**Kick-off: hanging two-axis parallel robot for heavy packs**

Our customer supplies handling modules to builders of packing machines, who hang them in their own cells. Their range stops at light packs; heavy ones are still lifted by hand. They want a two-axis parallel robot that carries a gripper in one vertical plane, without turning it.

- Payload: 50 kg with gripper, speeding up at 1 g (1000 N on the tool).
- Travel: 1300 mm across. Conveyors fix the tool-face heights below the mounting face: 950 mm over the full width, down to 1150 mm over the middle 900 mm.
- Sideways speed at the 950 mm level: at least 1.5 m/s everywhere.
- The tool stays level and returns within 0.5 mm. A jammed pack pushing 100 N across the plane may shift it 5 mm at most.
- Mass: up to 150 kg. Parked size: up to 1600 mm wide and 700 mm front to back.
- Frame: a 12 mm plate with six M12 bolts from above, three in each of two rows, on 250 by 152 mm. It ends 14 mm ahead of the front row. Ledges 82 mm above the mounting face can carry the connector.
- Gripper: six M10 on 132 by 110 mm, with 8 and 10 mm pins 80 mm apart.
- Supply: 400 V three-phase, 3.9 kW on average. Drives stand in the builder's cabinet; everything arrives through one size 16B connector.
- Dusty hall with splashes: IP54.
- If power fails, the load stays up, and a trapped person can be freed by hand. Running past the end of travel at full speed may cost only a cheap replaceable part.
- Builders' fitters hoist it in complete. They must reach the motors while it hangs, from an aisle in front, without disconnecting the supply.

Volume is 100 a year. This is a mid-priced product: cost matters, but not ahead of stiffness and uptime. Processes and suppliers are open.

**Design reasoning**

**Fifty kilograms at the end of the span**

The hard place is the corner, 650 mm to one side and 950 mm deep, where nearly all the load hangs on one arm. I put the shoulders 216 mm apart, which leaves 37 mm between two 179 mm reducer flanges, and choose 445 mm arms and 758 mm forearms. At that corner the near arm stands 20° above level and the far one points 92° down. A 700 mm forearm would need 100° from the far arm, too close to the 103° where a limb's own links meet. I keep 758 mm and allow −30° to 95°.

The load acts on the near shoulder with a lever of about 0.46 m: 1000 N × 0.46 m = 460 N m. I estimate 15 kg of links and plate, which adds 15 × 19.6 × 0.45 = 130 N m. The peak is therefore about 590 N m, and holding still takes 65 × 9.81 × 0.46 = 293 N m.

A 1.8 kW servo gives 8.6 N m; through a 50:1 planetary reducer that is 8.6 × 50 × 0.94 = 404 N m, and twice that for short peaks. Speeding up its own rotor, about 0.002 kg m², costs another 0.002 × 50² × 22 rad/s² = 110 N m at the arm, so the peak comes to 700 N m. A 20:1 stage would give 162 N m and could not hold the load. The reducer is rated 650 N m, 1000 N m peak, and its output bearings carry the arm directly. At 250°/s the elbow moves at 4.36 × 0.445 = 1.94 m/s, and the tool at about 1.9 m/s at its slowest on the 950 mm level. The motor then turns at 2083 rpm, slightly above its rated 2000.

**Level without a wrist motor**

A levelling motor at the tool would have to hold 50 kg speeding up sideways at 1 g, with its centre perhaps 200 mm below the pivots: 491 N × 0.2 m = 98 N m. It would also put a drive and cables on the moving arms. Instead, each side gets two parallelograms in series. A levelling rod above the arm keeps the elbow bracket level, and an inner rod beside the forearm passes that on to the tool plate. No cable moves.

The inner rod stands 104 mm inside the forearm. In the middle of the span the forearm slopes 43°, so the lines are 104 × sin 43° = 71 mm apart, and one rod alone would see 98 / 0.071 = 1.4 kN. The forearm's wide hinges already fix its direction. A second link on plain hinges would fight every error of alignment, so the inner rod has a cardan joint at each end and carries only push and pull. The right forearm runs 24 mm in front of the arm plane and the left one 24 mm behind it, with the inner rods 45 mm to the other side, so the links can pass at flat angles.

**Sideways push**

The tool hangs about 0.9 m from the arm's axis, so a push across the plane twists the arm. A solid 40 mm arm, about 70 mm wide on average below the groove that clears the levelling rod, has a torsion constant of 70 × 40³ / 3 × 0.64 = 0.96 million mm⁴, or about 55 kN m/rad over 445 mm. With each limb taking 50 N, twist moves the tool 0.7 mm. Pocketed down to 8 mm walls, the arm would keep about a fortieth of that stiffness and let the tool move some 30 mm. It stays solid 6061, milled and anodised.

The forearms are carbon tubes, 48 by 44 mm. They add about 1 mm of bending, if the tube reaches 100 GPa. An aluminium tube of that size would bend about 40 per cent more and weigh 0.2 kg more. Forearm hinges use pairs of 6906 bearings, elbows 6004, levelling rods 6002. Picked shims take out their end play, except at the levelling rods' base ends, where a screwed washer clamps the bearings.

**Stopping, holding and letting go**

Each motor has a 20 N m brake, 1000 N m at the arm. Beyond 95.5° and −30.5° the arm meets a honeycomb buffer that crushes at 12 kN. The lower one acts 104 mm from the shoulder, which gives 1250 N m. Eight M10 screws hold the arm by friction: 8 × 30 kN × 0.15 × 0.04 m = 1440 N m. Their heads would mark aluminium, so a steel clamp ring lies under them.

In such a crash I estimate 5.3 kN in the levelling rod. With some 2.2 kN from the load, the elbow sees up to 7.5 kN. A switch beside the connector releases one brake at a time, and only with the cabinet's service key turned. A power cut would leave it dead, so each robot comes with a 24 V battery unit of 3.4 Ah for the builder's cabinet, which feeds only the key's circuit and the switch. A brake takes 0.8 A, and I allow 0.5 A for the key's circuit: half an hour needs 1.3 A × 0.5 h = 0.65 Ah, about a fifth of the battery.

**Getting the cover off past the cables**

The motors point forward under one sheet-steel cover. A lid would leave most of each motor boxed in, so the whole cover comes away. The supply enters through a lead plate that stays on the base, and the cover has a slot that slides past it. With the arms level, six M5 screws come out from behind and fourteen M4 from above, and the cover runs forward 370 mm on two rods. Its rear edge is then 4.5 mm past the motors' ends, and it hangs there while its earth lead is unplugged.

The connector sits on a bracket on the frame's ledges; a rubber boot bridges the gap below it. Motor and encoder cables are clamped in four screened glands. Each motor's three plugs differ in size, and a small board feeds brakes and fan. A 92 mm fan blows filtered air over the drives. At 60 m³/h, 440 W of losses would warm that air by 22 K; the casting takes a share, so I expect about 16 K, to be tested.

**Making a hundred a year**

The base is grey iron, sand-cast. A weldment would need the same milling, plus stress relief, and every boss and buffer lug would be another plate to weld. Casting asks for 1° of draft, rounded roots and raised faces to mill. Cover and connector bracket are laser-cut and bent. Arms, lugs, yokes and elbow brackets are milled, with no tooling beyond jigs; caps, pins and spacers are turned. Apart from the casting's pattern, only the rubber boot needs a mould. Tubes are bonded to their end fittings in a jig and cut 0.5 mm short at each end, so the jig sets the length.

Reducers, servos, bearings, tubes, buffers, fan and connector are bought.

Assembly starts with the base, anchors, buffers and fan. Reducers, adapters and servos follow, then board, lead plate, connector, wiring and cover. Arms, levelling rods and elbow brackets come next, then forearms and inner rods, and the tool plate last. Shims under the yokes level it. The finished robot is hoisted by two swivel points and bolted from above.

**Check against the memo**

- 50 kg at 1 g: met on peak torque, 700 against 800 N m. Heating over a real cycle is to be tested.
- 1300 mm at 950 mm depth: met, with the far arm at 92° of 95°. 1150 mm over the middle 900 mm: met, at 77°.
- 1.5 m/s: met, about 1.9 m/s at the slowest place.
- Level tool: to be tested.
- 0.5 mm return: to be tested. Each arcminute lost in a reducer is 0.13 mm at the elbow.
- 5 mm under 100 N: to be tested. Arms and tubes give under 2 mm; bearings and reducers add to it.
- 150 kg: estimated at 130 kg, to be weighed.
- Parked size: met, 1404 of 1600 mm wide with the arms level and 580 of 700 mm deep.
- Frame, ledges, gripper and connector: met, with six M12 on 250 by 152 mm, the bracket's wings 82 mm up, six M10 on 132 by 110 mm, pins 80 mm apart and one 16B housing, if the ledges leave a driver's way to the four outer M4 screws of the cover.
- 3.9 kW average: to be tested. Both motors at full rating, with losses, would draw about 4.0 kW, so the average over the heaviest cycle must be worked out first, and the drives set to keep it within 3.9 kW.
- IP54: to be tested.
- Load held without power: met, 1000 against 293 N m. Hand release: missed. The battery lets a brake be opened in a full power cut, but with or without mains, a freed arm sinks with its load, so the cell must also have a hand-worked jack or hoist that takes the load before a brake is opened, and then lifts it off anyone caught beneath. It has to lift about 65 kg, turn the freed arm's drive backwards, and follow the arc on which the tool moves while the other brake holds. Before release, it must be worked out where it stands or hangs in the cell, and how it grips the tool, over the whole travel.
- Overrun: not shown, and to be tested. The lower buffer may crush by 14 mm, which at 104 mm lets the arm run on 7.7°, to 103.2°, and its links meet at 103°. That buffer must act about a degree sooner, and the software limit come down to 94° with it. The upper buffer acts at 61 mm, where a crush of 14 mm would let the arm run on 13°, to about −44°, and the links are clear only to −40°. Gravity shortens that run; by how much must be worked out before release, and if it still passes −40°, that buffer and its limit must also come sooner.
- Hoisting complete: met, with two 400 kg points for an estimated 130 kg, if the frame leaves the slings a way up beside its plate.
- Motor access: missed in part. The supply stays connected and the cover comes off toward the aisle, but its screws are undone from behind and from above. Before release, the cover must get fasteners that are worked from the front and still seal it to IP54. How they squeeze both the rear gasket and the one under the lead plate is still to be worked out. The model doesn't have these changes yet: its cover still has the screws from behind and above, and it lacks both the battery unit and the jack or hoist.
- Cost: not costed.
- Uptime: not shown. The lives of bearings, needle bushes and reducers over a real cycle are still to be calculated.

Some weak spots remain. At full width the tool has only about 145 mm of height, from 875 to 1020 mm. There the far forearm lies nearly flat, so the near limb does most of the levelling. A buffer's 12 kN equals the reducer's radial rating, and the levelling bearings have little in hand at 5.3 kN against 5.7 kN. A crash therefore calls for an inspection as well as a new buffer. Whether it costs only the buffer stays open: before release, both loads must be worked out with the buffer's scatter, and if they exceed the ratings, the levelling pivots need larger bearings or the reducer a higher radial rating.

design.py (build123d, millimetres) builds the pieces and their assembly, and ends with product, the parts list, where each made piece names the folder of its shop programs. Its other words: bodies: what moves as one, the first standing still; joins: how the copies of a body hold; joints: a tree, each at 0 in the pose drawn; loops: pins that close a linkage; couples: gears, screws, belts and cables; cables: drawn only; order: each copy with the way it comes from, and how far; show: about six seconds of the product at work; stands: false if it is held, hung or bolted down; mounted: what a wall, door or bench holds; part_of: the larger machine; yearly: how many are made in a year; spec: the ratings, loads, sizes and flows of such a product; drives: what moves each axis; tools: tool points with their payload; tolerances: datums, sizes and fits that matter, by piece. Part 1 of 4:

FILE: design.py
"""Two-axis parallel robot, 50 kg over 1300 mm: two driven arms hold a tool plate level through four parallelograms."""

from collections import defaultdict
from math import acos, asin, atan2, cos, degrees, dist, hypot, radians, sin, sqrt, tan

from build123d import *


# ---------------------------------------------------------------- linkage
SHOULDER_X, SHOULDER_Z = 108, -205  # from the middle of the mounting face
ARM, FOREARM = 445, 758
LEVEL_PIVOT = (83, 150)  # outward and up from shoulder and elbow
FOREARM_PIN = (120, -88)  # outward and up from the elbow
TOOL_PIN = 116  # half the distance of the lower forearm pins
ROD_INSET = 104  # the inner rod's joints lie so far inside the forearm's
FOREARM_Y, ROD_Y = -24, 45  # planes of the right limb's lower links; the left limb is the same after half a turn
PIN_HEIGHT = 41  # pins above the foot of a lug or yoke
POSE = {"left": 11.9, "right": 8.4}  # arms below level
ARM_UP, ARM_DOWN, OVERRUN = -30, 95, 0.5  # software limits, and on to the buffers; a limb's links stay clear from -40 to 103

# ---------------------------------------------------------------- holes and fits
PITCH = {3: 0.5, 4: 0.7, 5: 0.8, 6: 1.0, 8: 1.25, 10: 1.5, 12: 1.75}
TAP_DRILL = {4: 3.3, 5: 4.2, 6: 5.0, 8: 6.8, 10: 8.5, 12: 10.2}
CLEARANCE = {3: 3.2, 4: 4.5, 5: 5.5, 6: 6.6, 8: 9.0, 10: 11.0, 12: 13.5}  # ISO 273
COUNTERBORE = {6: (11, 6.5), 8: (15, 8.5), 10: (18, 10.5)}  # for ISO 4762
COUNTERSINK = 9  # for ISO 10642 M4
CLINCH_HOLE = {3: 4.2, 4: 5.4, 5: 6.4}
LEAD = 0.5  # lead-in chamfer
EDGE_BREAK = 0.3  # on the cut edges of sheet that a hand meets
TIGHT, DRIVEN, SLIP, BOND = 0.02, 0.03, 0.02, 0.2  # on the diameter: press fit, drive fit, sliding fit, glue gap
DOWEL, DOWEL_LENGTH, DOWEL_DEPTH = 6, 16, 9
# The m6 dowels are pressed into floor and plate. Each foot slips over its two with a hole and a slot, which takes up the scatter of their distance
DOWEL_SEAT, DOWEL_SLOT = DOWEL + SLIP, 8
SHIM, NIP = 1, 0.2  # shims are picked from 0.7 to 1.3 to take out end play; a clamped pin ends short of its stack
B6002, B6004, B6906 = (15, 32, 9), (20, 42, 12), (30, 47, 9)  # bore, outside, width

# ---------------------------------------------------------------- base and cover
BODY_HALF, BODY_TOP, BODY_BOTTOM, BODY_R = 217, -38, -302, 16
WALL_FRONT, WALL_REAR, WALL_SEAT, PARTING = -55, -31, -34, -43
DRAFT, CAST_R = 1, 2
FLANGE_HALF, FLANGE_FRONT, FLANGE_REAR, FLANGE_UNDER, FLANGE_FILLET = 143, -160, 30, -45, 8
CAST_BREAK = 1  # chamfer where a machined face meets the cast skin in reach of a hand; none under the lead plate's gasket
RIB_X, RIB_T, RIB_TOP, RIB_BOTTOM, RIB_FRONT = 62, 18, -41.5, -100, -135
NOSE_HALF, NOSE_FRONT, NOSE_UNDER = 50, -190, -32  # carries the lead plate
MOUNT_X, MOUNT_Y, MOUNT_THREAD = (-125, 0, 125), (-140, 12), (12, 33)  # the bolts come from above, through a frame plate of 12
EYE_X, EYE_Y, EYE_Z, EYE_FLAT, EYE_FLOOR, EYE_THREAD = 139, -116, -25, 24, -36.4, (10, 20)
RUN_OUT = 8  # where an end mill leaves a flat
REDUCER_FACE, REDUCER_BOSS = -58, 180
ANCHOR_AT = (SHOULDER_X + LEVEL_PIVOT[0], SHOULDER_Z + LEVEL_PIVOT[1])
ANCHOR_SPOT, ANCHOR_SCREW, ANCHOR_SCREW_SEAT, COVER_SPOT = 48, 10, -53, 11
# An 8 mm gauge pin through the level arm into the base sets each encoder's zero
ZERO_PIN, ZERO_PIN_AT, ZERO_PIN_DEPTH = 8, 95, 14
# An arm that overruns at full speed and load brings up to 170 J. Gravity takes a part; the rest crushes a honeycomb buffer at a steady 12 kN, by 14 mm at most.
# That is 1250 N m on the arm, 3.5 g at the tool, under 12 kN on the reducer and 5.3 kN in the levelling rod. A crushed buffer is replaced
BUFFER_D, BUFFER_H, BUFFER_CAP, BUFFER_BASE, BUFFER_STUD, BUFFER_THREAD = 28, 28, 3, 3, 10, (6, 12)
UPPER_BUFFER, LOWER_BUFFER, UPPER_STOP, LOWER_STOP = 61, 104, (42, 80), (84, 117)  # from the shoulder: buffers, and their lugs' ends
STOP_ROOT, STOP_REAR, STOP_FLOOR, STOP_STOCK, STOP_R = (90, 138, -40), 28, -27, 3, 5
# The fan blows 60 m3/h over both drives and out through the cover's floor: 440 W of losses warm the inside by about 16 K
FAN, FAN_T, FAN_PITCH, FAN_BORE, FAN_AT, FAN_SEAT, FAN_THREAD = 92, 38, 82.5, 88, (0, -108), (96, 1.5), (4, 14)
VENT, VENT_PITCH, VENTS, VENT_Y, FILTER_T, MAT_T, FILTER_RIM = (4, 70), 8, 21, -350, 10, 7, 4
OUTLET, OUTLET_R, OUTLET_FLANGE_T = (180, 82), 3, 1.5  # cut-out for the exit filter, whose mat is changed from below
# The unscrewed cover slides on two rods, in runners whose stops reach under them. Clear of the motors, its own overhang lifts the stops into the rods' necks.
# There it hangs while its earth is unplugged; with its front raised, it comes off
GUIDE_D, GUIDE_TIP, GUIDE_TAPER, GUIDE_SPIGOT, GUIDE_DEPTH, GUIDE_HOLE, GUIDE_AT = 15.875, -500, 3, 13, 14, 15.5, (172, -50)
COVER_TRAVEL, GUIDE_NECK, GUIDE_NECK_WIDTH, GUIDE_RAMP = 370, 12.5, 4, 3
RUNNER_WIDTH, RUNNER_LEG, RUNNER_Y, RUNNER_STOP, RUNNER_STOP_T, RUNNER_NOTCH, RUNNER_PLAY = 24, 16, (-345, -70), (30, 26), 1.9, 19, 0.8
COVER_SCREWS = [(side * 207, z) for side in (1, -1) for z in (-90, -145, -265)]  # a key reaches all six past the level arms
SHEET, SHEET_R = 1.52, 1.52  # 16 gauge
# foam, and the gap that it is squeezed to
GASKET_T, GASKET_GAP, TOP_GASKET_T, TOP_GAP, TAPE_T, TAPE_GAP = 5, 3.5, 3, 2, 6, 4.4
GASKET_RIM, FOAM_GRIP = 2, 0.3  # the wall and its gasket reach past the cover's edge; the foam grips its spacers
COVER_SPACER, TOP_SPACER = (5.3, 10, GASKET_GAP), (4.3, 8, TOP_GAP)  # the screws clamp through these
COVER_FRONT, COVER_REAR, CHIN_R, CROWN_HALF, CROWN_REAR = -505, WALL_FRONT - GASKET_GAP, 75, 157, FLANGE_FRONT - TAPE_GAP
WELD_GAP, RELIEF = 0.2, 0.8  # the seam and all six bend reliefs are welded shut and ground flush
COVER_LIP, LIP_BOTTOM, LIP_TOP, CROWN_LIP = 199.5, -280, -60, -44  # edges of the rear flanges
# The leads come in through a plate that stays on the base. A slot lets the cover slide off past them
SLOT_HALF, SLOT_FRONT, LEAD_PLATE_HALF, LEAD_PLATE_Y, LEAD_PLATE_T = 54, -425, 137, (-445, -156), 1.9
EDGE_SCREWS = [(x, y) for x in (-125, 125) for y in (-428, -262)]
# Ten more screws stand in the gasket's narrow band round the slot, and hold it squeezed
SLOT_SCREWS = [(x, y) for x in (-63, 63) for y in range(-394, -177, 72)] + [(x, -435) for x in (-36, 36)]
TOP_SCREWS, SEAL_HALF, SEAL_ARM = EDGE_SCREWS + SLOT_SCREWS, 72, 16
# The lead plate floats 2 mm each way in its slots until the cover's screws have placed it; the nose screws are tightened last
NOSE_SCREWS, NOSE_THREAD, NOSE_SLOT = [(x, y) for x in (-38, 38) for y in (-182, -168)], (4, 9), (8.5, 5)
CROWN_STUD, PLATE_STUD, BASE_EARTH, EARTH_SPOT, EARTH_THREAD = (80, -20), (-40, -235), (-105, -85), (36, 2), (5, 11)  # earth points
GASKET_INSIDE, TAPE_Z, TAPE_R = (200, -296, -46), (-44, -36), 2
BRACKET_T, BRACKET_FLOOR, BRACKET_TOP, BRACKET_WELL, BRACKET_HALF, BRACKET_Y = 1.9, 25, 84, 76, 150, (-503, -125)
WING_SCREWS = [(x, y) for x in (-124, 124) for y in (-372, -190)]
BOLT_WAY, SCREW_WAY = 20, 9  # holes in the bracket for a straight driver
CONNECTOR_Y, CONNECTOR_CUT_OUT, CUT_OUT_R, CONNECTOR_HOLES, HOUSING_FOOT, HOUSING_R = -372, (35, 82), 3, (32, 103), (43, 113), 4  # size 16B bulkhead housing
SWITCH_AT, SWITCH_HOLE, SWITCH_LEAD, GROMMET_HOLE = (-42, CONNECTOR_Y), 8.2, 5, 9
# The cover is the connector's terminal box: loose cores drop into it through a rubber boot, which lets the bracket stand 3 mm off its place
BOOT_NECK, BOOT_NECK_R, BOOT_FUNNEL, BOOT_WALL, BOOT_GAP, BOOT_LIP, BOOT_BARB = (16, 60), 6, (17, 24), 1.5, 1.2, 1.2, 3
# each lead's place in the boot, and its diameter
LEADS = {"control": (-397, 5), "left encoder": (-390, 7), "right encoder": (-382, 7), "left power": (-373, 9), "right power": (-363, 9), "base earth": (-356, 4), "cover earth": (-351, 4), "plate earth": (-346, 4)}
# The motors' cables lose their sheaths and screens at four glands; from there their cores run up to the connector in a service loop
RAIL_T, RAIL_HALF, RAIL_Y, RAIL_FLANGE, RAIL_BOTTOM, GLAND, GLAND_HOLE = 1.9, 32, -285, 26, -106, 16, 16.2
GLAND_X, GLAND_Z, RAIL_STUDS = 17, {"power": -62, "encoder": -92}, [(x, RAIL_Y - 15) for x in (-20, 20)]
GLANDS = [(x, z) for x in (-GLAND_X, GLAND_X) for z in GLAND_Z.values()]

# ---------------------------------------------------------------- drive
REDUCER_PILOT, REDUCER_FLANGE, REDUCER_FLANGE_T, REDUCER_CIRCLE, REDUCER_BOLTS = 140, 179, 10, 168, 12
REDUCER_REAR, REDUCER_SPIGOT, REDUCER_REAR_CIRCLE, REDUCER_THREAD, RATIO = -162, 70, 90, (6, 18), 50
OUTPUT_D, OUTPUT_PILOT, OUTPUT_CIRCLE, OUTPUT_HOLES, OUTPUT_DOWEL = 100, 40, 80, 12, 8  # ISO 9409-1 screw circle; the pilot is the reducer's own
# Eight M10 of class 12.9, at 73 N m on a steel ring, press the arm on with 30 kN each or more: friction carries 1440 N m, 1.7 times a brake stop
OUTPUT_THREAD, CLAMP_RING_T, CLAMP_RING_SPIGOT = (10, 20), 8, 4
MOTOR_SQUARE, MOTOR_CORNER, MOTOR_PILOT, MOTOR_CIRCLE, MOTOR_FLANGE_T = 130, 166, 110, 145, 12  # 130 servo flange
SHAFT, SHAFT_END = 22, 55  # plain, for the reducer's clamp hub
ADAPTER, ADAPTER_RECESS, ADAPTER_WEB, ADAPTER_THREAD, ACCESS = 36, 7, 17, (8, 21), (12, 14)
MOTOR_FACE = REDUCER_REAR - ADAPTER
CLAMP_D, CLAMP_WIDTH, CLAMP_Y, CLAMP_SLIT, CLAMP_SCREW = 52, 18, REDUCER_REAR - 15, 1.5, (17, 6)  # screw: off the axis, seat over the slit
RING_BORE, RING_LENGTH, RING_SEAT = 30, 20, 8  # centres the arm on the output flange
CARRIER, TONGUE, CARRIER_T, CARRIER_THREAD, CARRIER_PITCH, CARRIER_WINDOW = (312, 28), (54, -135), 1.9, (5, 10), 80, 14
CARRIER_Z = SHOULDER_Z + MOTOR_SQUARE / 2
CARRIER_SCREWS = [(side * SHOULDER_X + x, 0) for side in (1, -1) for x in (-CARRIER_PITCH / 2, CARRIER_PITCH / 2)]
BOARD, BOARD_Y, BOARD_T, BOARD_R, STANDOFF = (96, 56), -50, 1.6, 3, 8
BOARD_SCREWS = [(x, y) for x in (-43, 43) for y in (-23, 23)]
# JST VH sockets: x, poles, and the edge that they face. No two are alike; the right brake has the outer poles of three, so that swapped brakes get no current
SOCKETS = {"left brake": (-32, 2, -1), "switch": (-14, 4, -1), "control": (10, 7, -1), "right brake": (32, 3, -1), "fan": (0, 5, 1)}
VH_PITCH, VH_HOLE, VH_PINS, VH_AXIS, VH_END, TIE_Y, TIE_HOLE, TIED_LEAD = 3.96, 1.7, 14, 4.5, 24, -125, 4.8, 5
MOTOR_SOCKETS = {"power": (-118, 28), "brake": (-172, 12), "encoder": (-208, 16)}  # behind the flange, diameter: no plug fits another's socket
MOTOR_PLUGS = {"power": "Power plug", "brake": "Brake plug", "encoder": "Signal plug"}
SOCKET_HEIGHT, PLUG_LENGTH = 14, 40

# ---------------------------------------------------------------- upper arm and elbow
ARM_T, HUB_R, TAPER_START, ARM_TIP_HALF, ARM_EYE_R, POCKET_R = 40, 52, 80, 24, 28, 9
# room for the levelling rod at the ends of the range: a flat on the hub, and a groove along the arm's edge
HUB_FLAT, FLAT_END, LIP_START, GROOVE_WIDTH, GROOVE_END, GROOVE_R = 33, 88, 100, 34, (320, 23), 45
# The lower buffer meets a pad in the arm's edge: its slant, its face and start in that slanted frame, and where its notch begins
PAD_ANGLE, PAD_FACE, PAD_START, PAD_NOTCH = 15, -19, 85, 55
CHEEK_IN, CHEEK_TOP, CHEEK_ELBOW, CHEEK_BULGE = 21, 33, 45, 62  # faces, from the arm's plane
CHEEK_FOOT, CHEEK_HEAD_R, CHEEK_BOSS_R, CHEEK_THROAT_R = -32, 23, 31, 110
CHEEK_BACK = ((106, 110), (125, 18), (149, -26))  # arc of the outer edge
BULGE_EDGE = ((25, 48), (36, 12), (60, CHEEK_FOOT))
RAMP_TOP, RAMP_FOOT, BULGE_CHAMFER = 78, -2, 9
CHEEK_POCKET, CHEEK_POCKET_AT, CHEEK_POCKET_DEPTH = (60, 36), (80, 16), 20
CHEEK_SCREWS, CHEEK_DOWELS, CHEEK_LINE, CHEEK_THREAD = (58, 128), (18, 93), 33, (8, 16)
NOTCH, NOTCH_R, NOTCH_FLOOR = (13, 7.5), 3, 51.5
STRUT_AT, STRUT_D, STRUT_PIN, STRUT_PIN_LENGTH = (68, 102), 18, 10, 5
FLOOR_IN, FLOOR_OUT, FLOOR_T, PLATE_HALF, FLOOR_GAP_END, FLOOR_R = -25, 149, 15, 75, 8, 3
CAP_T, CAP_THREAD = 4, (4, 10)
# flange, screw circle, first screw's angle, spigot, cheek face, half the eye, bearing
ELBOW_CAP = (61, 50, 0, 26, CHEEK_ELBOW, ARM_T / 2, B6004)
LEVEL_EYE_R, LEVEL_EYE_T, LEVEL_NECK, LEVEL_NECK_END, NECK_R = 21, 32, 30, 27, 8
LEVEL_CAP = (43, 32, 75, 20, CHEEK_TOP, LEVEL_EYE_T / 2, B6002)
TUBE_SHORT = 0.5  # at each end, so that the bonding jig sets a link's length
CAP_SOCKET = 13  # the pin's seat in a cap
LEVEL_TUBE, LEVEL_SLEEVE, LEVEL_SOCKET = (25, 21), 29, (33, 74)
ANCHOR_D, ANCHOR_SPIGOT, ANCHOR_SPIGOT_LENGTH, ANCHOR_COLLAR, ANCHOR_COLLAR_T = 46, 16, 10, 19.5, 5
ANCHOR_THREADS, ANCHOR_WASHER_T = ((ANCHOR_SCREW, 19), (6, 14)), 4
SPACER_WALL, SHOULDER_STEP, SHIM_WIDTH = 2.5, 2.5, {B6002: 4, B6004: 5, B6906: 5}
SPACER_COLLAR, COLLAR_PLAY = 6, 0.6  # holds a spacer on centre until its pin comes

# ---------------------------------------------------------------- lower links and tool plate
LUG_R, LUG_WIDTH, LUG_T, LUG_WEB, LUG_PITCH, FOOT_THREAD = 28.5, 48, 22, 10, 36, (6, 19)
LUG_STEP, LUG_SPOT = 2, 67  # each ear is spot-faced round its cap, and so thinner than the foot
SHIM_RECESS = 1  # holds a forearm shim in its ear
EYE_R, EYE_T, EYE_WAIST, EYE_WAIST_R, EYE_SWEEP_R = 28, 44, 24, 30, 16
EYE_BLANK, EYE_CONE, EYE_SPIGOT_END, EYE_HOLLOW = 72, (12, 27), 120, (36, 50)
FOREARM_TUBE, FOREARM_SLEEVE, SLEEVE_SPAN, SLEEVE_CHAMFER, SOCKET_CHAMFER = (48, 44), 58, (44, 88), 2.5, 1
PIN_CAP, PIN_CAP_T, PIN_CAP_SPIGOT, PIN_CIRCLE = 54, 5, 2, 22
PIN_CLOCK = {"left": (22, 85), "right": (5, 68)}  # the upper and the lower pin's screws
LUG_Y = EYE_T / 2 + SHIM + LUG_T / 2
PIN_LENGTH = EYE_T + 2 * (SHIM + LUG_T - PIN_CAP_SPIGOT - NIP)
YOKE_BASE, YOKE_BASE_T, YOKE_GAP, EAR_T, EAR_WIDTH, EAR_CHAMFER, YOKE_ANGLE, YOKE_DOWEL = 60, 6, 42, 10, 20, 5, -45, 20
YOKE_SHIM = 0.46  # picked from 0.3 to 0.76: levels the tool plate, and loads the two inner rods against each other
YOKE_FOOT = PIN_HEIGHT - YOKE_SHIM
FORK_GAP, FORK_WIDTH, FORK_D, FORK_TIP_R, FORK_WAIST, FORK_WAIST_R = 32, 48, 52, 9.5, 7, 55
FORK_RAMP = (10, 16)  # from the pins: the ears thicken inward to the length of their bushes
FORK_BASE, FORK_WINDOW_R, ROD_TUBE, ROD_SLEEVE, ROD_SOCKET = (43, 50), 6.5, (28, 24), 32, (52, 94)
CROSS_PIN, CROSS_T, CROSS_R, CROSS_BORE, SHORT_PIN, LONG_PIN = 8, 16, 4.5, 8.5, 20, 60
PIN_PROUD = 0.5  # a fork's pin stands out of its ear, and ends just short of the yoke's pin
BUSH_D, YOKE_BUSH, FORK_BUSH = 12, 12, 10  # drawn-cup needle bushes, ISO 3245, greased for life behind a lip seal at each end
FORK_PADS = FORK_WIDTH - 2 * FORK_BUSH
FORK_TIGHT = 0.03  # R6, for the fork's bushes in light alloy and for its pins
PULLER_THREAD = (4, 6)  # draws a fork's pin, so that cross and bushes can be changed on a bonded rod
# The yoke's pin lies aslant to the rod: its PTFE-lined washers run on hardened races, picked to leave no end float.
# The fork floats on its pins by more than ears, washers and cross scatter; that is square to the rod, and leaves the link's length alone
THRUST_WASHER, THRUST_RACE, FORK_FLOAT = (8.2, 15, 1), (8.1, 15, 1), 0.4
PLATE_LENGTH, PLATE_T, PLATE_R = 300, 20, 6
TOOL_THREADS = [(x, y) for x in (-66, 66) for y in (-55, 0, 55)]  # M10
TOOL_DOWELS = {8: (-40, 0), 10: (40, 0)}  # H7; two sizes, so that a gripper fits one way round


# ================================================================ shapes that several pieces share
def polar(radius, angle, about=(0, 0)):
    return (about[0] + radius * cos(radians(angle)), about[1] + radius * sin(radians(angle)))


def circle_of(diameter, count, start=0):
    return [polar(diameter / 2, start + k * 360 / count) for k in range(count)]


def frame(origin, z=(0, 0, 1), x=None):
    return Location(Plane(origin=origin, x_dir=x, z_dir=z))


def outline(corners):
    """A face from corners (x, y) or (x, y, radius)."""
    runs = []
    for before, corner, after in zip(corners[-1:] + corners[:-1], corners, corners[1:] + corners[:1]):
        at = Vector(corner[:2])
        if len(corner) == 2:
            runs.append([at])
            continue
        a, b = (Vector(before[:2]) - at).normalized(), (Vector(after[:2]) - at).normalized()
        half = acos(a.dot(b)) / 2
        leg, sag = corner[2] / tan(half), corner[2] / sin(half) - corner[2]
        runs.append([at + a * leg, at + (a + b).normalized() * sag, at + b * leg])
    edges = [Edge.make_three_point_arc(*run) for run in runs if len(run) == 3]
    edges += [Edge.make_line(a[-1], b[0]) for a, b in zip(runs, runs[1:] + runs[:1]) if (a[-1] - b[0]).length > 1e-6]
    face = Face(Wire(edges))
    return face if face.normal_at().Z > 0 else -face


def turned(profile):
    """A solid of revolution about z from corners (radius, z)."""
    with BuildPart() as body:
        revolve(Plane.XZ * outline(profile), Axis.Z)
    return body.part


def drill_depth(size, depth):
    return depth + 2.5 * PITCH[size]


def tapped(size, depth):
    core, floor = TAP_DRILL[size] / 2, -drill_depth(size, depth)
    return turned([(0, 0), (size / 2, 0), (size / 2, -depth), (core, -depth), (core, floor), (0, floor)])


def bored(diameter, depth, lead=LEAD, far_lead=0):
    r = diameter / 2
    mouth = [(r + lead, 0), (r, -lead)] if lead else [(r, 0)]
    end = [(r, far_lead - depth), (r + far_lead, -depth)] if far_lead else [(r, -depth)]
    return turned([(0, 0), *mouth, *end, (0, -depth)])


def coned(diameter, depth):
    """A reamed blind hole that ends in its drill's point."""
    r = diameter / 2
    return turned([(0, 0), (r + LEAD, 0), (r, -LEAD), (r, -depth), (0, -depth - r * tan(radians(31)))])


def plain(diameter, depth):
    return bored(diameter, depth, 0)


def counterbored(size, depth, sunk=None):
    wide, r, sunk = COUNTERBORE[size][0] / 2, CLEARANCE[size] / 2, sunk or COUNTERBORE[size][1]
    return turned([(0, 0), (wide, 0), (wide, -sunk), (r, -sunk), (r, -depth), (0, -depth)])


def cut(hole, points, face=Plane.XY):
    """Sinks a hole into a face at each point."""
    add([Location(face) * Pos(*point) * hole for point in points], mode=Mode.SUBTRACT)


def underside(z):
    """A face that looks down, with x as the piece's and y reversed."""
    return Plane((0, 0, z), x_dir=(1, 0, 0), z_dir=(0, 0, -1))


def flipped(points):
    return [(x, -y) for x, y in points]


def bearing_seats(bearing, width, at=(0, 0)):
    """A seat in each face of an eye, with a shoulder between them."""
    cut(plain(bearing[1] - 2 * SHOULDER_STEP, width), [at], Plane.XY.offset(width / 2))
    for face in (Plane.XY.offset(width / 2), underside(-width / 2)):
        cut(bored(bearing[1] - TIGHT, bearing[2]), [at], face)


def slot_ends(pair):
    """The centres of the slot round the second of two dowels; it points at the first."""
    first, second = pair
    angle = degrees(atan2(second[1] - first[1], second[0] - first[0]))
    return [polar(way * (DOWEL_SLOT - DOWEL_SEAT) / 2, angle, second) for way in (-1, 1)]


def dowel_slot(pair, more=0):
    with BuildSketch() as slot:
        SlotCenterPoint(pair[1], slot_ends(pair)[1], DOWEL_SEAT + 2 * more)
    return slot.face()


def dowel_seats(pair, depth, face):
    """A hole places a foot, and a slot clocks it."""
    cut(bored(DOWEL_SEAT, depth), pair[:1], face)
    extrude(face * dowel_slot(pair), -depth, mode=Mode.SUBTRACT)
    loft([face * dowel_slot(pair, LEAD), face.offset(-LEAD) * dowel_slot(pair)], ruled=True, mode=Mode.SUBTRACT)


def waisted(tip, waist, radius, end, half):
    """A round tip that narrows to a waist and flares out to a half width, where it runs on to its end."""
    centre = (sqrt((tip + radius) ** 2 - (waist + radius) ** 2), waist + radius)
    start = tuple(v * tip / (tip + radius) for v in centre)
    flare = (centre[0] + sqrt(radius**2 - (centre[1] - half) ** 2), half)
    with BuildSketch() as sketch:
        with BuildLine():
            ThreePointArc(start, (-tip, 0), (start[0], -start[1]))
            for side in (1, -1):
                RadiusArc((start[0], side * start[1]), (flare[0], side * half), -side * radius)
            Polyline(flare, (end, half), (end, -half), (flare[0], -half))
        make_face()
    return sketch.face()


def cut_edges(sheet, thickness):
    """Where the narrow cut faces of a sheet meet its two sides."""
    rims = [edge for face in sheet.faces() if 2 * face.area < thickness * face.outer_wire().length for edge in face.edges()]
    return ShapeList(edge for edge in rims if rims.count(edge) == 1)


def twisted_cut(axis_plane, radius, stations, beyond, end=((-3, 0), (2, 0))):
    """Trims a bent sheet square to its faces: at each (angle, distance) about the plane's z, all from there to beyond."""
    section = lambda at: [(r, at + z) for r, z in end] + [(end[-1][0], beyond), (end[0][0], beyond)]
    rims = [Wire.make_polygon([axis_plane.from_local_coords((*polar(radius + r, angle), z)) for r, z in section(at)]) for angle, at in stations]
    return Solid.make_loft(rims, ruled=True)


# ================================================================ base
def beside_arm(angle, along, across):
    """A place beside the right arm when that stands at angle; across counts toward the levelling rod."""
    return polar(across, 90 - angle, polar(along, -angle, (SHOULDER_X, SHOULDER_Z)))


def both_sides(points):
    return [(side * x, z) for side in (1, -1) for x, z in points]


def flange_side(y):
    return FLANGE_HALF - abs(y - PARTING) * tan(radians(DRAFT))


def front_face(y):
    return Plane((0, y, 0), x_dir=(1, 0, 0), z_dir=(0, -1, 0))


def rear_face(y):
    return Plane((0, y, 0), x_dir=(-1, 0, 0), z_dir=(0, 1, 0))


SHOULDERS = both_sides([(SHOULDER_X, SHOULDER_Z)])
REDUCER_SCREWS = [(x + u, z + v) for x, z in SHOULDERS for u, v in circle_of(REDUCER_CIRCLE, REDUCER_BOLTS, 15)]
# the angle of the arm's face, the buffer's place along it and its seat across it, and the lug's ends
STOPS = [(ARM_UP - OVERRUN, UPPER_BUFFER, HUB_FLAT + BUFFER_H, UPPER_STOP), (ARM_DOWN + OVERRUN + PAD_ANGLE, LOWER_BUFFER, PAD_FACE - BUFFER_H, LOWER_STOP)]
ZERO_HOLES, GUIDES = both_sides([(SHOULDER_X + ZERO_PIN_AT, SHOULDER_Z)]), both_sides([GUIDE_AT])
FAN_SCREWS = [(i * FAN_PITCH / 2, k * FAN_PITCH / 2) for i in (-1, 1) for k in (-1, 1)]
ANCHORS = both_sides([ANCHOR_AT])
MOUNT_HOLES = [(x, y) for y in MOUNT_Y for x in MOUNT_X]


def wall_outline():
    half, low, high, r = BODY_HALF + GASKET_RIM, BODY_BOTTOM - GASKET_RIM, BODY_TOP + GASKET_RIM, BODY_R + GASKET_RIM
    return outline([(-half, low, r), (half, low, r), (half, high, r), (-half, high, r)])


def stop_line(stop, proud=0, beyond=0):
    """The ends of a right-hand buffer's seat, or of a line that stands proud of it."""
    angle, _, seat, (near, far) = stop
    return [beside_arm(angle, along, seat - proud * (1 if seat > 0 else -1)) for along in (near - beyond, far + beyond)]


def stop_lugs():
    """Two lugs under the flange, and one between the arms."""
    upper, lower = [[(*at, STOP_R) for at in stop_line(stop, STOP_STOCK)] for stop in STOPS]
    upper += [(STOP_ROOT[1], STOP_ROOT[2]), (STOP_ROOT[0], STOP_ROOT[2])]
    return [outline(upper), outline(mirrored(upper)), outline(lower + mirrored(lower))]


def buffer_seats():
    for angle, along, seat, _ in STOPS:
        (x, z), (u, w) = beside_arm(angle, along, seat), polar(-seat, 90 - angle)
        yield from [Plane((side * x, 0, z), z_dir=(side * u, 0, w)) for side in (1, -1)]


def fan_seat():
    with BuildSketch() as seat:
        with Locations(FAN_AT):
            RectangleRounded(FAN_SEAT[0], FAN_SEAT[0], RUN_OUT)
    return seat.face()


def cast_hole(diameter):
    """A hole through the wall, narrowest at the parting."""
    r, reach = diameter / 2, 20
    flare = r + reach * tan(radians(2 * DRAFT))
    return turned([(0, reach), (flare, reach), (r, 0), (flare, -reach), (0, -reach)])


def base_casting(stock=0):
    """Wall, mounting flange, nose, ribs, reducer bosses and buffer lugs, with stock on the faces that are machined."""
    slope = tan(radians(DRAFT))
    front, rear, nose = (PARTING - FLANGE_FRONT) * slope, (FLANGE_REAR - PARTING) * slope, (FLANGE_FRONT - NOSE_FRONT) * slope
    top = [(FLANGE_REAR, stock + front - rear), (PARTING, stock + front), (NOSE_FRONT, stock - nose)] if stock else [(FLANGE_REAR, 0), (NOSE_FRONT, 0)]
    root = FLANGE_UNDER - FLANGE_FILLET - 1
    section = [*top, (NOSE_FRONT, NOSE_UNDER + nose), (FLANGE_FRONT, NOSE_UNDER, CAST_R), (FLANGE_FRONT, FLANGE_UNDER + front)]
    section += [(WALL_FRONT, FLANGE_UNDER, FLANGE_FILLET), (WALL_FRONT, root), (WALL_REAR, root), (WALL_REAR, FLANGE_UNDER, FLANGE_FILLET), (FLANGE_REAR, FLANGE_UNDER + rear)]
    edge = [(NOSE_HALF - nose, NOSE_FRONT), (NOSE_HALF, FLANGE_FRONT, CAST_R), *[(flange_side(y), y) for y in (FLANGE_FRONT, PARTING, FLANGE_REAR)]]
    with BuildPart() as casting:
        extrude(Plane.YZ * outline(section), FLANGE_HALF + 1, both=True)
        extrude(outline(edge + mirrored(edge)), -BODY_BOTTOM, both=True, mode=Mode.INTERSECT)
        extrude(front_face(PARTING) * wall_outline(), PARTING - WALL_FRONT, taper=DRAFT)
        extrude(rear_face(PARTING) * wall_outline(), WALL_REAR - PARTING, taper=DRAFT)
        shoulders = casting.edges().filter_by_position(Axis.Z, BODY_TOP, BODY_TOP + GASKET_RIM).filter_by_position(Axis.Y, WALL_FRONT + 1, WALL_REAR - 1)
        fillet(shoulders.filter_by(lambda edge: abs(abs(edge.center().X) - FLANGE_HALF) < 1), CAST_R)
        for x in (-RIB_X, RIB_X):
            ends = ((WALL_FRONT + 1, RIB_T / 2, RIB_BOTTOM), (RIB_FRONT, RIB_T / 2 - 2, FLANGE_UNDER - 2))
            loft([front_face(y) * outline([(x - half, RIB_TOP), (x - half, low, 4), (x + half, low, 4), (x + half, RIB_TOP)]) for y, half, low in ends], ruled=True)
            fillet(casting.edges(Select.NEW), CAST_R)
        rise = WALL_FRONT - REDUCER_FACE + stock
        rim = REDUCER_BOSS / 2
        boss = turned([(0, -1), (rim + CAST_R, -1), (rim + CAST_R, 0), (rim, 0, CAST_R), (rim - rise * 0.1, rise), (0, rise)])
        add([Location(front_face(WALL_FRONT)) * Pos(*at) * boss for at in SHOULDERS])
        for lug in stop_lugs():
            extrude(rear_face(WALL_REAR - 1) * lug, STOP_REAR - WALL_REAR + 1, taper=DRAFT)
            fillet(casting.edges(Select.NEW), CAST_R)
        cut(cast_hole(FAN_BORE), [FAN_AT], front_face(PARTING))
    return casting.part


def make_base():
    through = WALL_REAR - REDUCER_FACE
    spot = WALL_REAR - WALL_SEAT
    with BuildPart() as base:
        add(base_casting())
        # reducer seats, 140 H7
        cut(bored(REDUCER_PILOT, through), SHOULDERS, front_face(REDUCER_FACE))
        cut(tapped(*REDUCER_THREAD), REDUCER_SCREWS, front_face(REDUCER_FACE))
        # seats of the anchors and cover screws
        for diameter, points in ((ANCHOR_SPOT, ANCHORS), (COVER_SPOT, COVER_SCREWS)):
            cut(bored(diameter, spot, CAST_BREAK), points, rear_face(WALL_REAR))
        cut(bored(ANCHOR_SPIGOT, ANCHOR_SPIGOT_LENGTH + 1), ANCHORS, rear_face(WALL_SEAT))
        for diameter, points in ((CLEARANCE[ANCHOR_SCREW], ANCHORS), (CLEARANCE[5], COVER_SCREWS)):
            cut(plain(diameter, through), points, rear_face(WALL_SEAT))
        cut(plain(COUNTERBORE[ANCHOR_SCREW][0], ANCHOR_SCREW_SEAT - WALL_FRONT), ANCHORS, front_face(WALL_FRONT))
        # seats of the buffers
        for stop in STOPS:
            stock = stop_line(stop, 0, STOP_STOCK) + stop_line(stop, 2 * STOP_STOCK, STOP_STOCK)[::-1]
            extrude([rear_face(STOP_FLOOR) * outline(corners) for corners in (stock, mirrored(stock))], STOP_REAR - STOP_FLOOR, mode=Mode.SUBTRACT)
        for seat in buffer_seats():
            arris = [(STOP_REAR - 2 * CAST_BREAK, CAST_BREAK), (STOP_REAR + CAST_BREAK, CAST_BREAK), (STOP_REAR + CAST_BREAK, -2 * CAST_BREAK)]
            across = Plane(seat.origin, x_dir=(0, 1, 0), z_dir=Vector(0, 1, 0).cross(seat.z_dir))
            extrude(across * outline(arris), BUFFER_D, both=True, mode=Mode.SUBTRACT)
            cut(tapped(*BUFFER_THREAD), [(0, 0)], seat)
        # fan seat, and holes for the zero pin and the guide rods
        extrude(rear_face(WALL_REAR) * fan_seat(), -FAN_SEAT[1], mode=Mode.SUBTRACT)
        cut(tapped(*FAN_THREAD), [(FAN_AT[0] + x, FAN_AT[1] + z) for x, z in FAN_SCREWS], rear_face(WALL_REAR - FAN_SEAT[1]))
        cut(bored(ZERO_PIN, ZERO_PIN_DEPTH), ZERO_HOLES, rear_face(WALL_REAR))
        cut(bored(GUIDE_SPIGOT, GUIDE_HOLE), GUIDES, front_face(WALL_FRONT))
        # earth screw, on a bare seat
        cut(plain(*EARTH_SPOT), [BASE_EARTH], front_face(WALL_FRONT))
        cut(tapped(*EARTH_THREAD), [BASE_EARTH], front_face(WALL_FRONT + EARTH_SPOT[1]))
        # mounting face
        chamfer(base.faces().sort_by(Axis.Z)[-1].edges().filter_by(lambda edge: edge.center().Y > FLANGE_FRONT + 1), CAST_BREAK)
        cut(tapped(*MOUNT_THREAD), MOUNT_HOLES)
        cut(tapped(*NOSE_THREAD), NOSE_SCREWS)
        # lifting eyes
        with BuildSketch():
            with Locations(both_sides([(EYE_X + RUN_OUT, EYE_Y)])):
                SlotCenterToCenter(EYE_FLAT, 2 * RUN_OUT, rotation=90)
        extrude(amount=EYE_FLOOR, mode=Mode.SUBTRACT)
        for side in (1, -1):
            cut(tapped(*EYE_THREAD), [(0, 0)], Plane((side * EYE_X, EYE_Y, EYE_Z), z_dir=(side, 0, 0)))
    return base.part


# ================================================================ cover
CHIN_AXIS = (COVER_FRONT + CHIN_R, BODY_BOTTOM + CHIN_R)  # y, z
CORNER_AXIS = (BODY_HALF - BODY_R, BODY_BOTTOM + BODY_R)  # x, z
CORNER_STEPS = (0, 15, 30, 45, 60, 75, 90)  # round a lower corner, from the bottom to the side
CROWN_RELIEF = CROWN_HALF + SHEET_R + SHEET


def chin_angle(height):
    """How far the front has curled under where it passes that height."""
    return degrees(asin((CHIN_AXIS[1] - height) / CHIN_R))


def tub_edge(angle):
    """y of the tub's front edge in a lower corner."""
    return CHIN_AXIS[0] - CHIN_R * cos(radians(chin_angle(CORNER_AXIS[1] - (BODY_R - SHEET) * cos(radians(angle)))))


def front_edge(angle):
    """Curl and half width of the front where it meets a lower corner."""
    z, x = polar(BODY_R - SHEET - WELD_GAP, angle)
    return chin_angle(CORNER_AXIS[1] - z), CORNER_AXIS[0] + x


def cover_side(inset):
    """The right half of the cover's section, inset from its skin, from the top down."""
    return [(CROWN_HALF - inset, BODY_TOP - inset, SHEET_R + inset), (BODY_HALF - inset, BODY_TOP - inset, BODY_R - inset), (BODY_HALF - inset, BODY_BOTTOM + inset, BODY_R - inset)]


def mirrored(corners):
    return [(-corner[0], *corner[1:]) for corner in corners[::-1]]


def rounded(size, radius, y=0, more=0):
    """A rectangle with round corners about (0, y), grown by so much all round."""
    with BuildSketch() as sketch:
        with Locations((0, y)):
            RectangleRounded(size[0] + 2 * more, size[1] + 2 * more, max(radius + more, 1))
    return sketch.face()


def outlet(more=0):
    return rounded(OUTLET, OUTLET_R, VENT_Y, more)


def scrap(near, far, at):
    """What a cut takes off a sheet that lies between near and far, with both edges broken; the sheet runs on toward +y."""
    b, beyond = EDGE_BREAK, at - CHIN_R
    return [(near - b, beyond), (near - b, at + 2 * b), (near + b, at), (far - b, at), (far + b, at + 2 * b), (far + b, beyond)]


def make_cover_tub():
    skin, lining = [(CROWN_HALF, 0), *cover_side(0)], [(CROWN_HALF - SHEET, 0), *cover_side(SHEET)]
    bend = SHEET + SHEET_R
    with BuildPart() as tub:
        extrude(front_face(COVER_REAR) * outline(skin + mirrored(skin) + mirrored(lining)[::-1] + lining[::-1]), COVER_REAR - COVER_FRONT)
        # behind the crown the shoulders run in to the base's flange
        with Locations((0, CROWN_REAR, 0)):
            Box(2 * CROWN_RELIEF, -CROWN_REAR, -4 * BODY_TOP, align=(Align.CENTER, Align.MIN, Align.CENTER), mode=Mode.SUBTRACT)
        tongue = [(flange_side(y) + TAPE_GAP, y) for y in (COVER_REAR, CROWN_REAR + RELIEF)] + [(CROWN_RELIEF, CROWN_REAR + RELIEF), (CROWN_RELIEF, COVER_REAR)]
        extrude([Plane.XY.offset(BODY_TOP) * outline(corners) for corners in (tongue, mirrored(tongue))], -SHEET)
        # rear flanges
        with Locations((0, COVER_REAR - bend - 1, LIP_BOTTOM - RELIEF)):
            Box(2 * BODY_HALF + 2, 2 * bend, LIP_TOP - LIP_BOTTOM + 2 * RELIEF, align=(Align.CENTER, Align.MIN, Align.MIN), mode=Mode.SUBTRACT)
        lip = [(BODY_HALF, COVER_REAR - 2 * bend), (BODY_HALF, COVER_REAR, bend), (COVER_LIP, COVER_REAR), (COVER_LIP, COVER_REAR - SHEET), (BODY_HALF - SHEET, COVER_REAR - SHEET, SHEET_R), (BODY_HALF - SHEET, COVER_REAR - 2 * bend)]
        extrude([Plane.XY.offset(LIP_BOTTOM) * outline(corners) for corners in (lip, mirrored(lip))], LIP_TOP - LIP_BOTTOM)
        chamfer(cut_edges(tub.part, SHEET), EDGE_BREAK)
        cut(plain(CLINCH_HOLE[5], SHEET), COVER_SCREWS, rear_face(COVER_REAR))
        # the front edge follows the chin
        side = scrap(BODY_HALF - SHEET, BODY_HALF, COVER_FRONT)
        revolve([Plane.XY.offset(CHIN_AXIS[1]) * outline(corners) for corners in (side, mirrored(side))], Axis((0, *CHIN_AXIS), (1, 0, 0)), chin_angle(CORNER_AXIS[1]), mode=Mode.SUBTRACT)
        extrude(Plane.ZY * outline(scrap(BODY_BOTTOM, BODY_BOTTOM + SHEET, tub_edge(0))), CORNER_AXIS[0], both=True, mode=Mode.SUBTRACT)
        end = flipped(scrap(-SHEET, 0, 0)[1:-1])
        corner = twisted_cut(front_face(0).shift_origin((CORNER_AXIS[0], 0, CORNER_AXIS[1])), BODY_R, [(a - 90, -tub_edge(a)) for a in CORNER_STEPS], 1 - COVER_FRONT, end)
        add([corner, corner.mirror(Plane.YZ)], mode=Mode.SUBTRACT)
        # air outlet and drain
        extrude(Plane.XY.offset(BODY_BOTTOM) * outlet(), SHEET, mode=Mode.SUBTRACT)
    return tub.part


def slot_outline(front, rear):
    return outline([(-SLOT_HALF, rear), (-SLOT_HALF, front, BODY_R), (SLOT_HALF, front, BODY_R), (SLOT_HALF, rear)])


def make_cover_front():
    inset, bend, curl = SHEET + WELD_GAP, SHEET + SHEET_R, front_edge(0)[0]
    chin = lambda radius, angle: polar(radius, 180 + angle, CHIN_AXIS)
    side = [(CROWN_HALF - inset, 1), *cover_side(inset)[:2], (BODY_HALF - inset, BODY_BOTTOM)]
    with BuildPart() as front:
        with BuildSketch(Plane.YZ):
            with BuildLine():
                for depth, radius in ((0, bend), (SHEET, SHEET_R)):
                    FilletPolyline((CROWN_REAR - depth, CROWN_LIP), (CROWN_REAR - depth, -depth), (COVER_FRONT + depth, -depth), chin(CHIN_R - depth, 0), radius=radius)
                    CenterArc(CHIN_AXIS, CHIN_R - depth, 180, curl)
                Line((CROWN_REAR, CROWN_LIP), (CROWN_REAR - SHEET, CROWN_LIP))
                Line(chin(CHIN_R, curl), chin(CHIN_R - SHEET, curl))
            make_face()
        extrude(amount=BODY_HALF, both=True)
        extrude(front_face(0) * outline(side + mirrored(side)), 1 - COVER_FRONT, mode=Mode.INTERSECT)
        for hand, align in ((1, Align.MIN), (-1, Align.MAX)):
            with Locations((hand * (CROWN_HALF - inset), CROWN_REAR, BODY_TOP)):
                Box(BODY_HALF, 2 * bend, BODY_R, align=(align, Align.CENTER, Align.CENTER), mode=Mode.SUBTRACT)
        # slot for the leads
        extrude(slot_outline(SLOT_FRONT, FLANGE_FRONT), CROWN_LIP, mode=Mode.SUBTRACT)
        chamfer(cut_edges(front.part, SHEET), EDGE_BREAK)
        stations = [(180 + angle, half) for angle, half in map(front_edge, CORNER_STEPS)]
        corner = twisted_cut(Plane.YZ.shift_origin((0, *CHIN_AXIS)), CHIN_R, stations, BODY_HALF + 1)
        add([corner, corner.mirror(Plane.YZ)], mode=Mode.SUBTRACT)
        # clinch nuts and earth stud
        cut(plain(CLINCH_HOLE[4], SHEET), TOP_SCREWS)
        cut(plain(5, SHEET), [CROWN_STUD], front_face(CROWN_REAR - SHEET))
    return front.part


GUIDE_END, GUIDE_CATCH = WALL_FRONT - GUIDE_TIP, WALL_FRONT - RUNNER_Y[1] + COVER_TRAVEL
GUIDE_PEG = (GUIDE_SPIGOT + DRIVEN) / 2
GUIDE_FOOT = [(GUIDE_PEG - LEAD, -GUIDE_DEPTH), (GUIDE_PEG, LEAD - GUIDE_DEPTH), (GUIDE_PEG, 0), (GUIDE_D / 2, 0)]
GUIDE_WAIST = [(GUIDE_D / 2, GUIDE_CATCH - GUIDE_NECK_WIDTH - GUIDE_RAMP), (GUIDE_NECK / 2, GUIDE_CATCH - GUIDE_NECK_WIDTH), (GUIDE_NECK / 2, GUIDE_CATCH), (GUIDE_D / 2, GUIDE_CATCH)]
GUIDE_NOSE = [(GUIDE_D / 2, GUIDE_END - GUIDE_TAPER), ((GUIDE_D - GUIDE_TAPER) / 2, GUIDE_END)]


def make_guide_rod():
    """Its shoulder meets the base on z = 0"""
    return turned([(0, -GUIDE_DEPTH), *GUIDE_FOOT, *GUIDE_WAIST, *GUIDE_NOSE, (0, GUIDE_END)])


RUNNER_LENGTH = RUNNER_Y[1] - RUNNER_Y[0]


def make_runner():
    """A channel that rides on a guide rod; its back lies on z = 0"""
    half = RUNNER_WIDTH / 2
    skin, lining = [(half, RUNNER_LEG), (half, 0, SHEET + SHEET_R)], [(half - SHEET, RUNNER_LEG), (half - SHEET, SHEET, SHEET_R)]
    with BuildPart() as runner:
        extrude(front_face(RUNNER_LENGTH) * outline(skin + mirrored(skin) + mirrored(lining)[::-1] + lining[::-1]), RUNNER_LENGTH)
    return runner.part


def make_runner_stop():
    """Closes a runner's rear end round the rod, whose axis is the origin"""
    top, floor = BODY_TOP - 2 * SHEET - GUIDE_AT[1], -GUIDE_D / 2 - RUNNER_PLAY
    side = [(RUNNER_STOP[0] / 2, top - RUNNER_STOP[1], FLOOR_R), (RUNNER_STOP[0] / 2, top), (RUNNER_NOTCH / 2, top), (RUNNER_NOTCH / 2, floor, FLOOR_R)]
    with BuildPart() as stop:
        extrude(outline(side + mirrored(side)), RUNNER_STOP_T)
    return stop.part


def cut_out(more=0):
    return rounded(CONNECTOR_CUT_OUT, CUT_OUT_R, CONNECTOR_Y, more)


def boot_neck(more=0):
    return rounded(BOOT_NECK, BOOT_NECK_R, CONNECTOR_Y, more)


def lead_plate_blank(half):
    return rounded((2 * half, LEAD_PLATE_Y[1] - LEAD_PLATE_Y[0]), PLATE_R, sum(LEAD_PLATE_Y) / 2)

def lead_plate_flat():
    with BuildSketch() as flat:
        add(lead_plate_blank(LEAD_PLATE_HALF))
        add(boot_neck(), mode=Mode.SUBTRACT)
        for diameter, points in ((CLEARANCE[4], TOP_SCREWS), (GROMMET_HOLE, [SWITCH_AT]), (5, [PLATE_STUD, *RAIL_STUDS])):
            with Locations(points):
                Circle(diameter / 2, mode=Mode.SUBTRACT)
        with Locations(NOSE_SCREWS):
            SlotOverall(*NOSE_SLOT, rotation=90, mode=Mode.SUBTRACT)
    return flat.face()


def make_lead_plate():
    with BuildPart() as plate:
        extrude(lead_plate_flat(), LEAD_PLATE_T)
        chamfer([edge for face in plate.faces().filter_by(Axis.Z) for edge in face.outer_wire().edges()], EDGE_BREAK)
    return plate.part


def make_lead_plate_gasket():
    """A band round the cover's slot and over the nose, with arms that seal the outer screws"""
    with BuildPart() as gasket:
        with BuildSketch():
            add(lead_plate_blank(SEAL_HALF))
            with Locations([(0, y) for x, y in EDGE_SCREWS if x > 0]):
                SlotCenterToCenter(2 * EDGE_SCREWS[-1][0], SEAL_ARM)
            add(slot_outline(SLOT_FRONT, NOSE_FRONT - TAPE_T), mode=Mode.SUBTRACT)
            with Locations(TOP_SCREWS + NOSE_SCREWS):
                Circle((TOP_SPACER[1] - FOAM_GRIP) / 2, mode=Mode.SUBTRACT)
        extrude(amount=TOP_GASKET_T)
    return gasket.part


def make_screen_rail():
    """An angle under the lead plate, for the glands that grip the motors' cables and earth their screens"""
    t = RAIL_T
    section = [(RAIL_Y, RAIL_BOTTOM), (RAIL_Y, TOP_GAP, 2 * t), (RAIL_Y - RAIL_FLANGE, TOP_GAP), (RAIL_Y - RAIL_FLANGE, TOP_GAP - t), (RAIL_Y - t, TOP_GAP - t, t), (RAIL_Y - t, RAIL_BOTTOM)]
    with BuildPart() as rail:
        extrude(Plane.YZ * outline(section), RAIL_HALF, both=True)
        cut(plain(CLEARANCE[5], t), RAIL_STUDS, Plane.XY.offset(TOP_GAP))
        cut(plain(GLAND_HOLE, t), GLANDS, rear_face(RAIL_Y))
    return rail.part


def make_cover_gasket():
    """Between the cover's rear edge and the base"""
    half, low, high = GASKET_INSIDE
    end = flange_side(WALL_FRONT) + TAPE_T
    inside = [(end, 0), (end, high), (half, high, RUN_OUT / 2), (half, low, RUN_OUT)]
    with BuildPart() as gasket:
        with BuildSketch():
            add(wall_outline())
            add(outline(inside + mirrored(inside)), mode=Mode.SUBTRACT)
            for diameter, points in ((COVER_SPACER[1] - FOAM_GRIP, COVER_SCREWS), (GUIDE_D, GUIDES)):
                with Locations(points):
                    Circle(diameter / 2, mode=Mode.SUBTRACT)
        extrude(amount=GASKET_T)
    return gasket.part


def make_flange_tape():
    """Foam tape round the base's flange, and up each side of its nose"""
    corner, root, width = flange_side(FLANGE_FRONT), flange_side(WALL_FRONT), TAPE_Z[1] - TAPE_Z[0]
    leg = [(corner, FLANGE_FRONT), (root, WALL_FRONT), (root + TAPE_T, WALL_FRONT), (corner + TAPE_T, FLANGE_FRONT - TAPE_T, TAPE_R)]
    with BuildPart() as tape:
        extrude(Plane.XY.offset(TAPE_Z[0]) * outline(leg + mirrored(leg)), width)
        with Locations([(side * (SLOT_HALF + width / 2), FLANGE_FRONT, 0) for side in (1, -1)]):
            Box(width, TAPE_T, -TAPE_Z[1], align=(Align.CENTER, Align.MAX, Align.MAX))
    return tape.part


CONNECTOR_SCREWS = [(i * CONNECTOR_HOLES[0] / 2, CONNECTOR_Y + k * CONNECTOR_HOLES[1] / 2) for i in (-1, 1) for k in (-1, 1)]
BRACKET_HOLES = [(SWITCH_HOLE, [SWITCH_AT]), (CLEARANCE[4], WING_SCREWS), (SCREW_WAY, TOP_SCREWS + NOSE_SCREWS), (BOLT_WAY, [(x, MOUNT_Y[0]) for x in MOUNT_X])]
BOOT_TOP = BRACKET_FLOOR + BRACKET_T + BOOT_WALL


def boot_room():
    """The way for the cores, from the connector down into the cover."""
    low, high = [z + BOOT_WALL / 3 for z in BOOT_FUNNEL]
    levels = ((TOP_GAP - BOOT_BARB, boot_neck), (low, boot_neck), (high, cut_out), (BOOT_TOP, cut_out))
    with BuildPart() as room:
        loft([Plane.XY.offset(z) * section(-BOOT_WALL) for z, section in levels], ruled=True)
    return room.part


def make_lead_boot():
    """Its flange is the connector's gasket, its funnel flexes, and its foot is a grommet in the lead plate"""
    low, high = BOOT_FUNNEL
    levels = ((TOP_GAP, boot_neck), (low, boot_neck), (high, cut_out), (BOOT_TOP, cut_out))
    with BuildPart() as boot:
        loft([Plane.XY.offset(z) * section() for z, section in levels], ruled=True)
        extrude(Plane.XY.offset(BOOT_TOP) * rounded(HOUSING_FOOT, HOUSING_R, CONNECTOR_Y), -BOOT_WALL)
        extrude(Plane.XY.offset(TOP_GAP + LEAD_PLATE_T) * boot_neck(2 * BOOT_LIP), BOOT_WALL)
        loft([Plane.XY.offset(z) * boot_neck(more) for z, more in ((TOP_GAP - BOOT_BARB, -LEAD), (TOP_GAP, BOOT_LIP))], ruled=True)
        add(boot_room(), mode=Mode.SUBTRACT)
        cut(plain(CLEARANCE[4], BOOT_WALL), CONNECTOR_SCREWS, Plane.XY.offset(BOOT_TOP))
    return boot.part


def make_connector_bracket():
    t, well = BRACKET_T, BRACKET_WELL
    under = [(well, BRACKET_FLOOR, 2 * t), (well, BRACKET_TOP - t, t), (BRACKET_HALF, BRACKET_TOP - t)]
    over = [(well - t, BRACKET_FLOOR + t, t), (well - t, BRACKET_TOP, 2 * t), (BRACKET_HALF, BRACKET_TOP)]
    with BuildPart() as bracket:
        extrude(front_face(BRACKET_Y[1]) * outline(under + over[::-1] + mirrored(under + over[::-1])), BRACKET_Y[1] - BRACKET_Y[0])
        with BuildSketch():
            add(cut_out())
            for diameter, points in BRACKET_HOLES:
                with Locations(points):
                    Circle(diameter / 2)
        extrude(amount=BRACKET_TOP, mode=Mode.SUBTRACT)
        chamfer(cut_edges(bracket.part, t), EDGE_BREAK)
        cut(plain(CLINCH_HOLE[4], t), CONNECTOR_SCREWS, Plane.XY.offset(BRACKET_FLOOR + t))
    return bracket.part


# ================================================================ drive
def motor_square():
    with BuildSketch() as square:
        Rectangle(MOTOR_SQUARE, MOTOR_SQUARE)
        Circle(MOTOR_CORNER / 2, mode=Mode.INTERSECT)
    return square.face()


ADAPTER_SIDE = Plane((0, MOTOR_SQUARE / 2, 0), x_dir=(-1, 0, 0), z_dir=(0, 1, 0))
ACCESS_HOLE = (-CLAMP_SCREW[0], REDUCER_REAR - CLAMP_Y)
CARRIER_HOLES = [(way * CARRIER_PITCH / 2, ACCESS_HOLE[1]) for way in (-1, 1)]


def make_motor_adapter():
    """The reducer bears on z = 0, the motor on the top."""
    top = Plane.XY.offset(ADAPTER)
    with BuildPart() as adapter:
        extrude(motor_square(), ADAPTER)
        cut(bored(REDUCER_SPIGOT, ADAPTER, 0, LEAD), [(0, 0)], top)
        cut(bored(MOTOR_PILOT, ADAPTER_RECESS, 2 * LEAD), [(0, 0)], top)
        cut(counterbored(8, ADAPTER, ADAPTER - ADAPTER_WEB), circle_of(REDUCER_REAR_CIRCLE, 4, 45), top)
        cut(tapped(*ADAPTER_THREAD), circle_of(MOTOR_CIRCLE, 4, 45), top)
        # plugged way to the clamp hub's screw
        cut(plain(TAP_DRILL[ACCESS[0]], MOTOR_SQUARE / 2), [ACCESS_HOLE], ADAPTER_SIDE)
        cut(plain(*ACCESS), [ACCESS_HOLE], ADAPTER_SIDE)
        cut(tapped(*CARRIER_THREAD), CARRIER_HOLES, ADAPTER_SIDE)
    return adapter.part


def bush_profile(bore, outside, length, start=0, chamfer=LEAD):
    a, b, end = bore / 2, outside / 2, start + length
    return [(a + LEAD, start), (b - LEAD, start), (b, start + LEAD), (b, end - chamfer), (b - chamfer, end), (a + LEAD, end), (a, end - LEAD), (a, start + LEAD)]


RING = (RING_BORE, OUTPUT_PILOT - SLIP, RING_LENGTH)


def make_centring_ring():
    return turned(bush_profile(*RING))


STANDOFFS = [(x, BOARD_Y + y) for x, y in BOARD_SCREWS]
TIES = {name: (x, TIE_Y) for name, (x, _, edge) in SOCKETS.items() if edge < 0}


def make_board_carrier():
    """A bar across both adapters, with a tongue between the motors."""
    half, edge = CARRIER[0] / 2, CARRIER[1] / 2
    side = [(*TONGUE, PLATE_R), (TONGUE[0], -edge, PLATE_R), (half, -edge, PLATE_R), (half, edge, PLATE_R)]
    windows = [(way * SHOULDER_X + CLAMP_SCREW[0], 0) for way in (1, -1)]
    with BuildPart() as carrier:
        with BuildSketch():
            add(outline(side + mirrored(side)))
            for diameter, points in ((CLEARANCE[5], CARRIER_SCREWS), (CLINCH_HOLE[3], STANDOFFS), (CARRIER_WINDOW, windows), (TIE_HOLE, list(TIES.values()))):
                with Locations(points):
                    Circle(diameter / 2, mode=Mode.SUBTRACT)
        extrude(amount=CARRIER_T)
    return carrier.part


def make_junction_board():
    with BuildPart() as board:
        with BuildSketch():
            RectangleRounded(*BOARD, BOARD_R)
            with Locations(BOARD_SCREWS):
                Circle(CLEARANCE[3] / 2, mode=Mode.SUBTRACT)
            for x, poles, edge in SOCKETS.values():
                with Locations((x, edge * VH_PINS)), GridLocations(VH_PITCH, 0, poles, 1):
                    Circle(VH_HOLE / 2, mode=Mode.SUBTRACT)
        extrude(amount=BOARD_T)
    return board.part


ANCHOR_STEP = -LEVEL_EYE_T / 2 - WALL_SEAT
ANCHOR_END = ANCHOR_STEP + LEVEL_EYE_T - 2 * NIP
JOURNAL = B6002[0] - SLIP / 2
ANCHOR_FOOT = [((ANCHOR_SPIGOT - SLIP) / 2 - LEAD, -ANCHOR_SPIGOT_LENGTH), ((ANCHOR_SPIGOT - SLIP) / 2, LEAD - ANCHOR_SPIGOT_LENGTH), ((ANCHOR_SPIGOT - SLIP) / 2, 0), (ANCHOR_D / 2 - LEAD, 0), (ANCHOR_D / 2, LEAD)]
ANCHOR_NOSE = [(ANCHOR_D / 2, ANCHOR_STEP - ANCHOR_COLLAR_T - LEAD), (ANCHOR_D / 2 - LEAD, ANCHOR_STEP - ANCHOR_COLLAR_T), (ANCHOR_COLLAR / 2, ANCHOR_STEP - ANCHOR_COLLAR_T), (ANCHOR_COLLAR / 2, ANCHOR_STEP), (JOURNAL / 2, ANCHOR_STEP), (JOURNAL / 2, ANCHOR_END - LEAD), (JOURNAL / 2 - LEAD, ANCHOR_END)]


def make_levelling_anchor():
    with BuildPart() as anchor:
        add(turned([(0, -ANCHOR_SPIGOT_LENGTH), *ANCHOR_FOOT, *ANCHOR_NOSE, (0, ANCHOR_END)]))
        cut(tapped(*ANCHOR_THREADS[0]), [(0, 0)], underside(-ANCHOR_SPIGOT_LENGTH))
        cut(tapped(*ANCHOR_THREADS[1]), [(0, 0)], Plane.XY.offset(ANCHOR_END))
    return anchor.part


def ring(bore, outside, length):
    with BuildPart() as part:
        with BuildSketch():
            Circle(outside / 2)
            Circle(bore / 2, mode=Mode.SUBTRACT)
        extrude(amount=length)
    return part.part
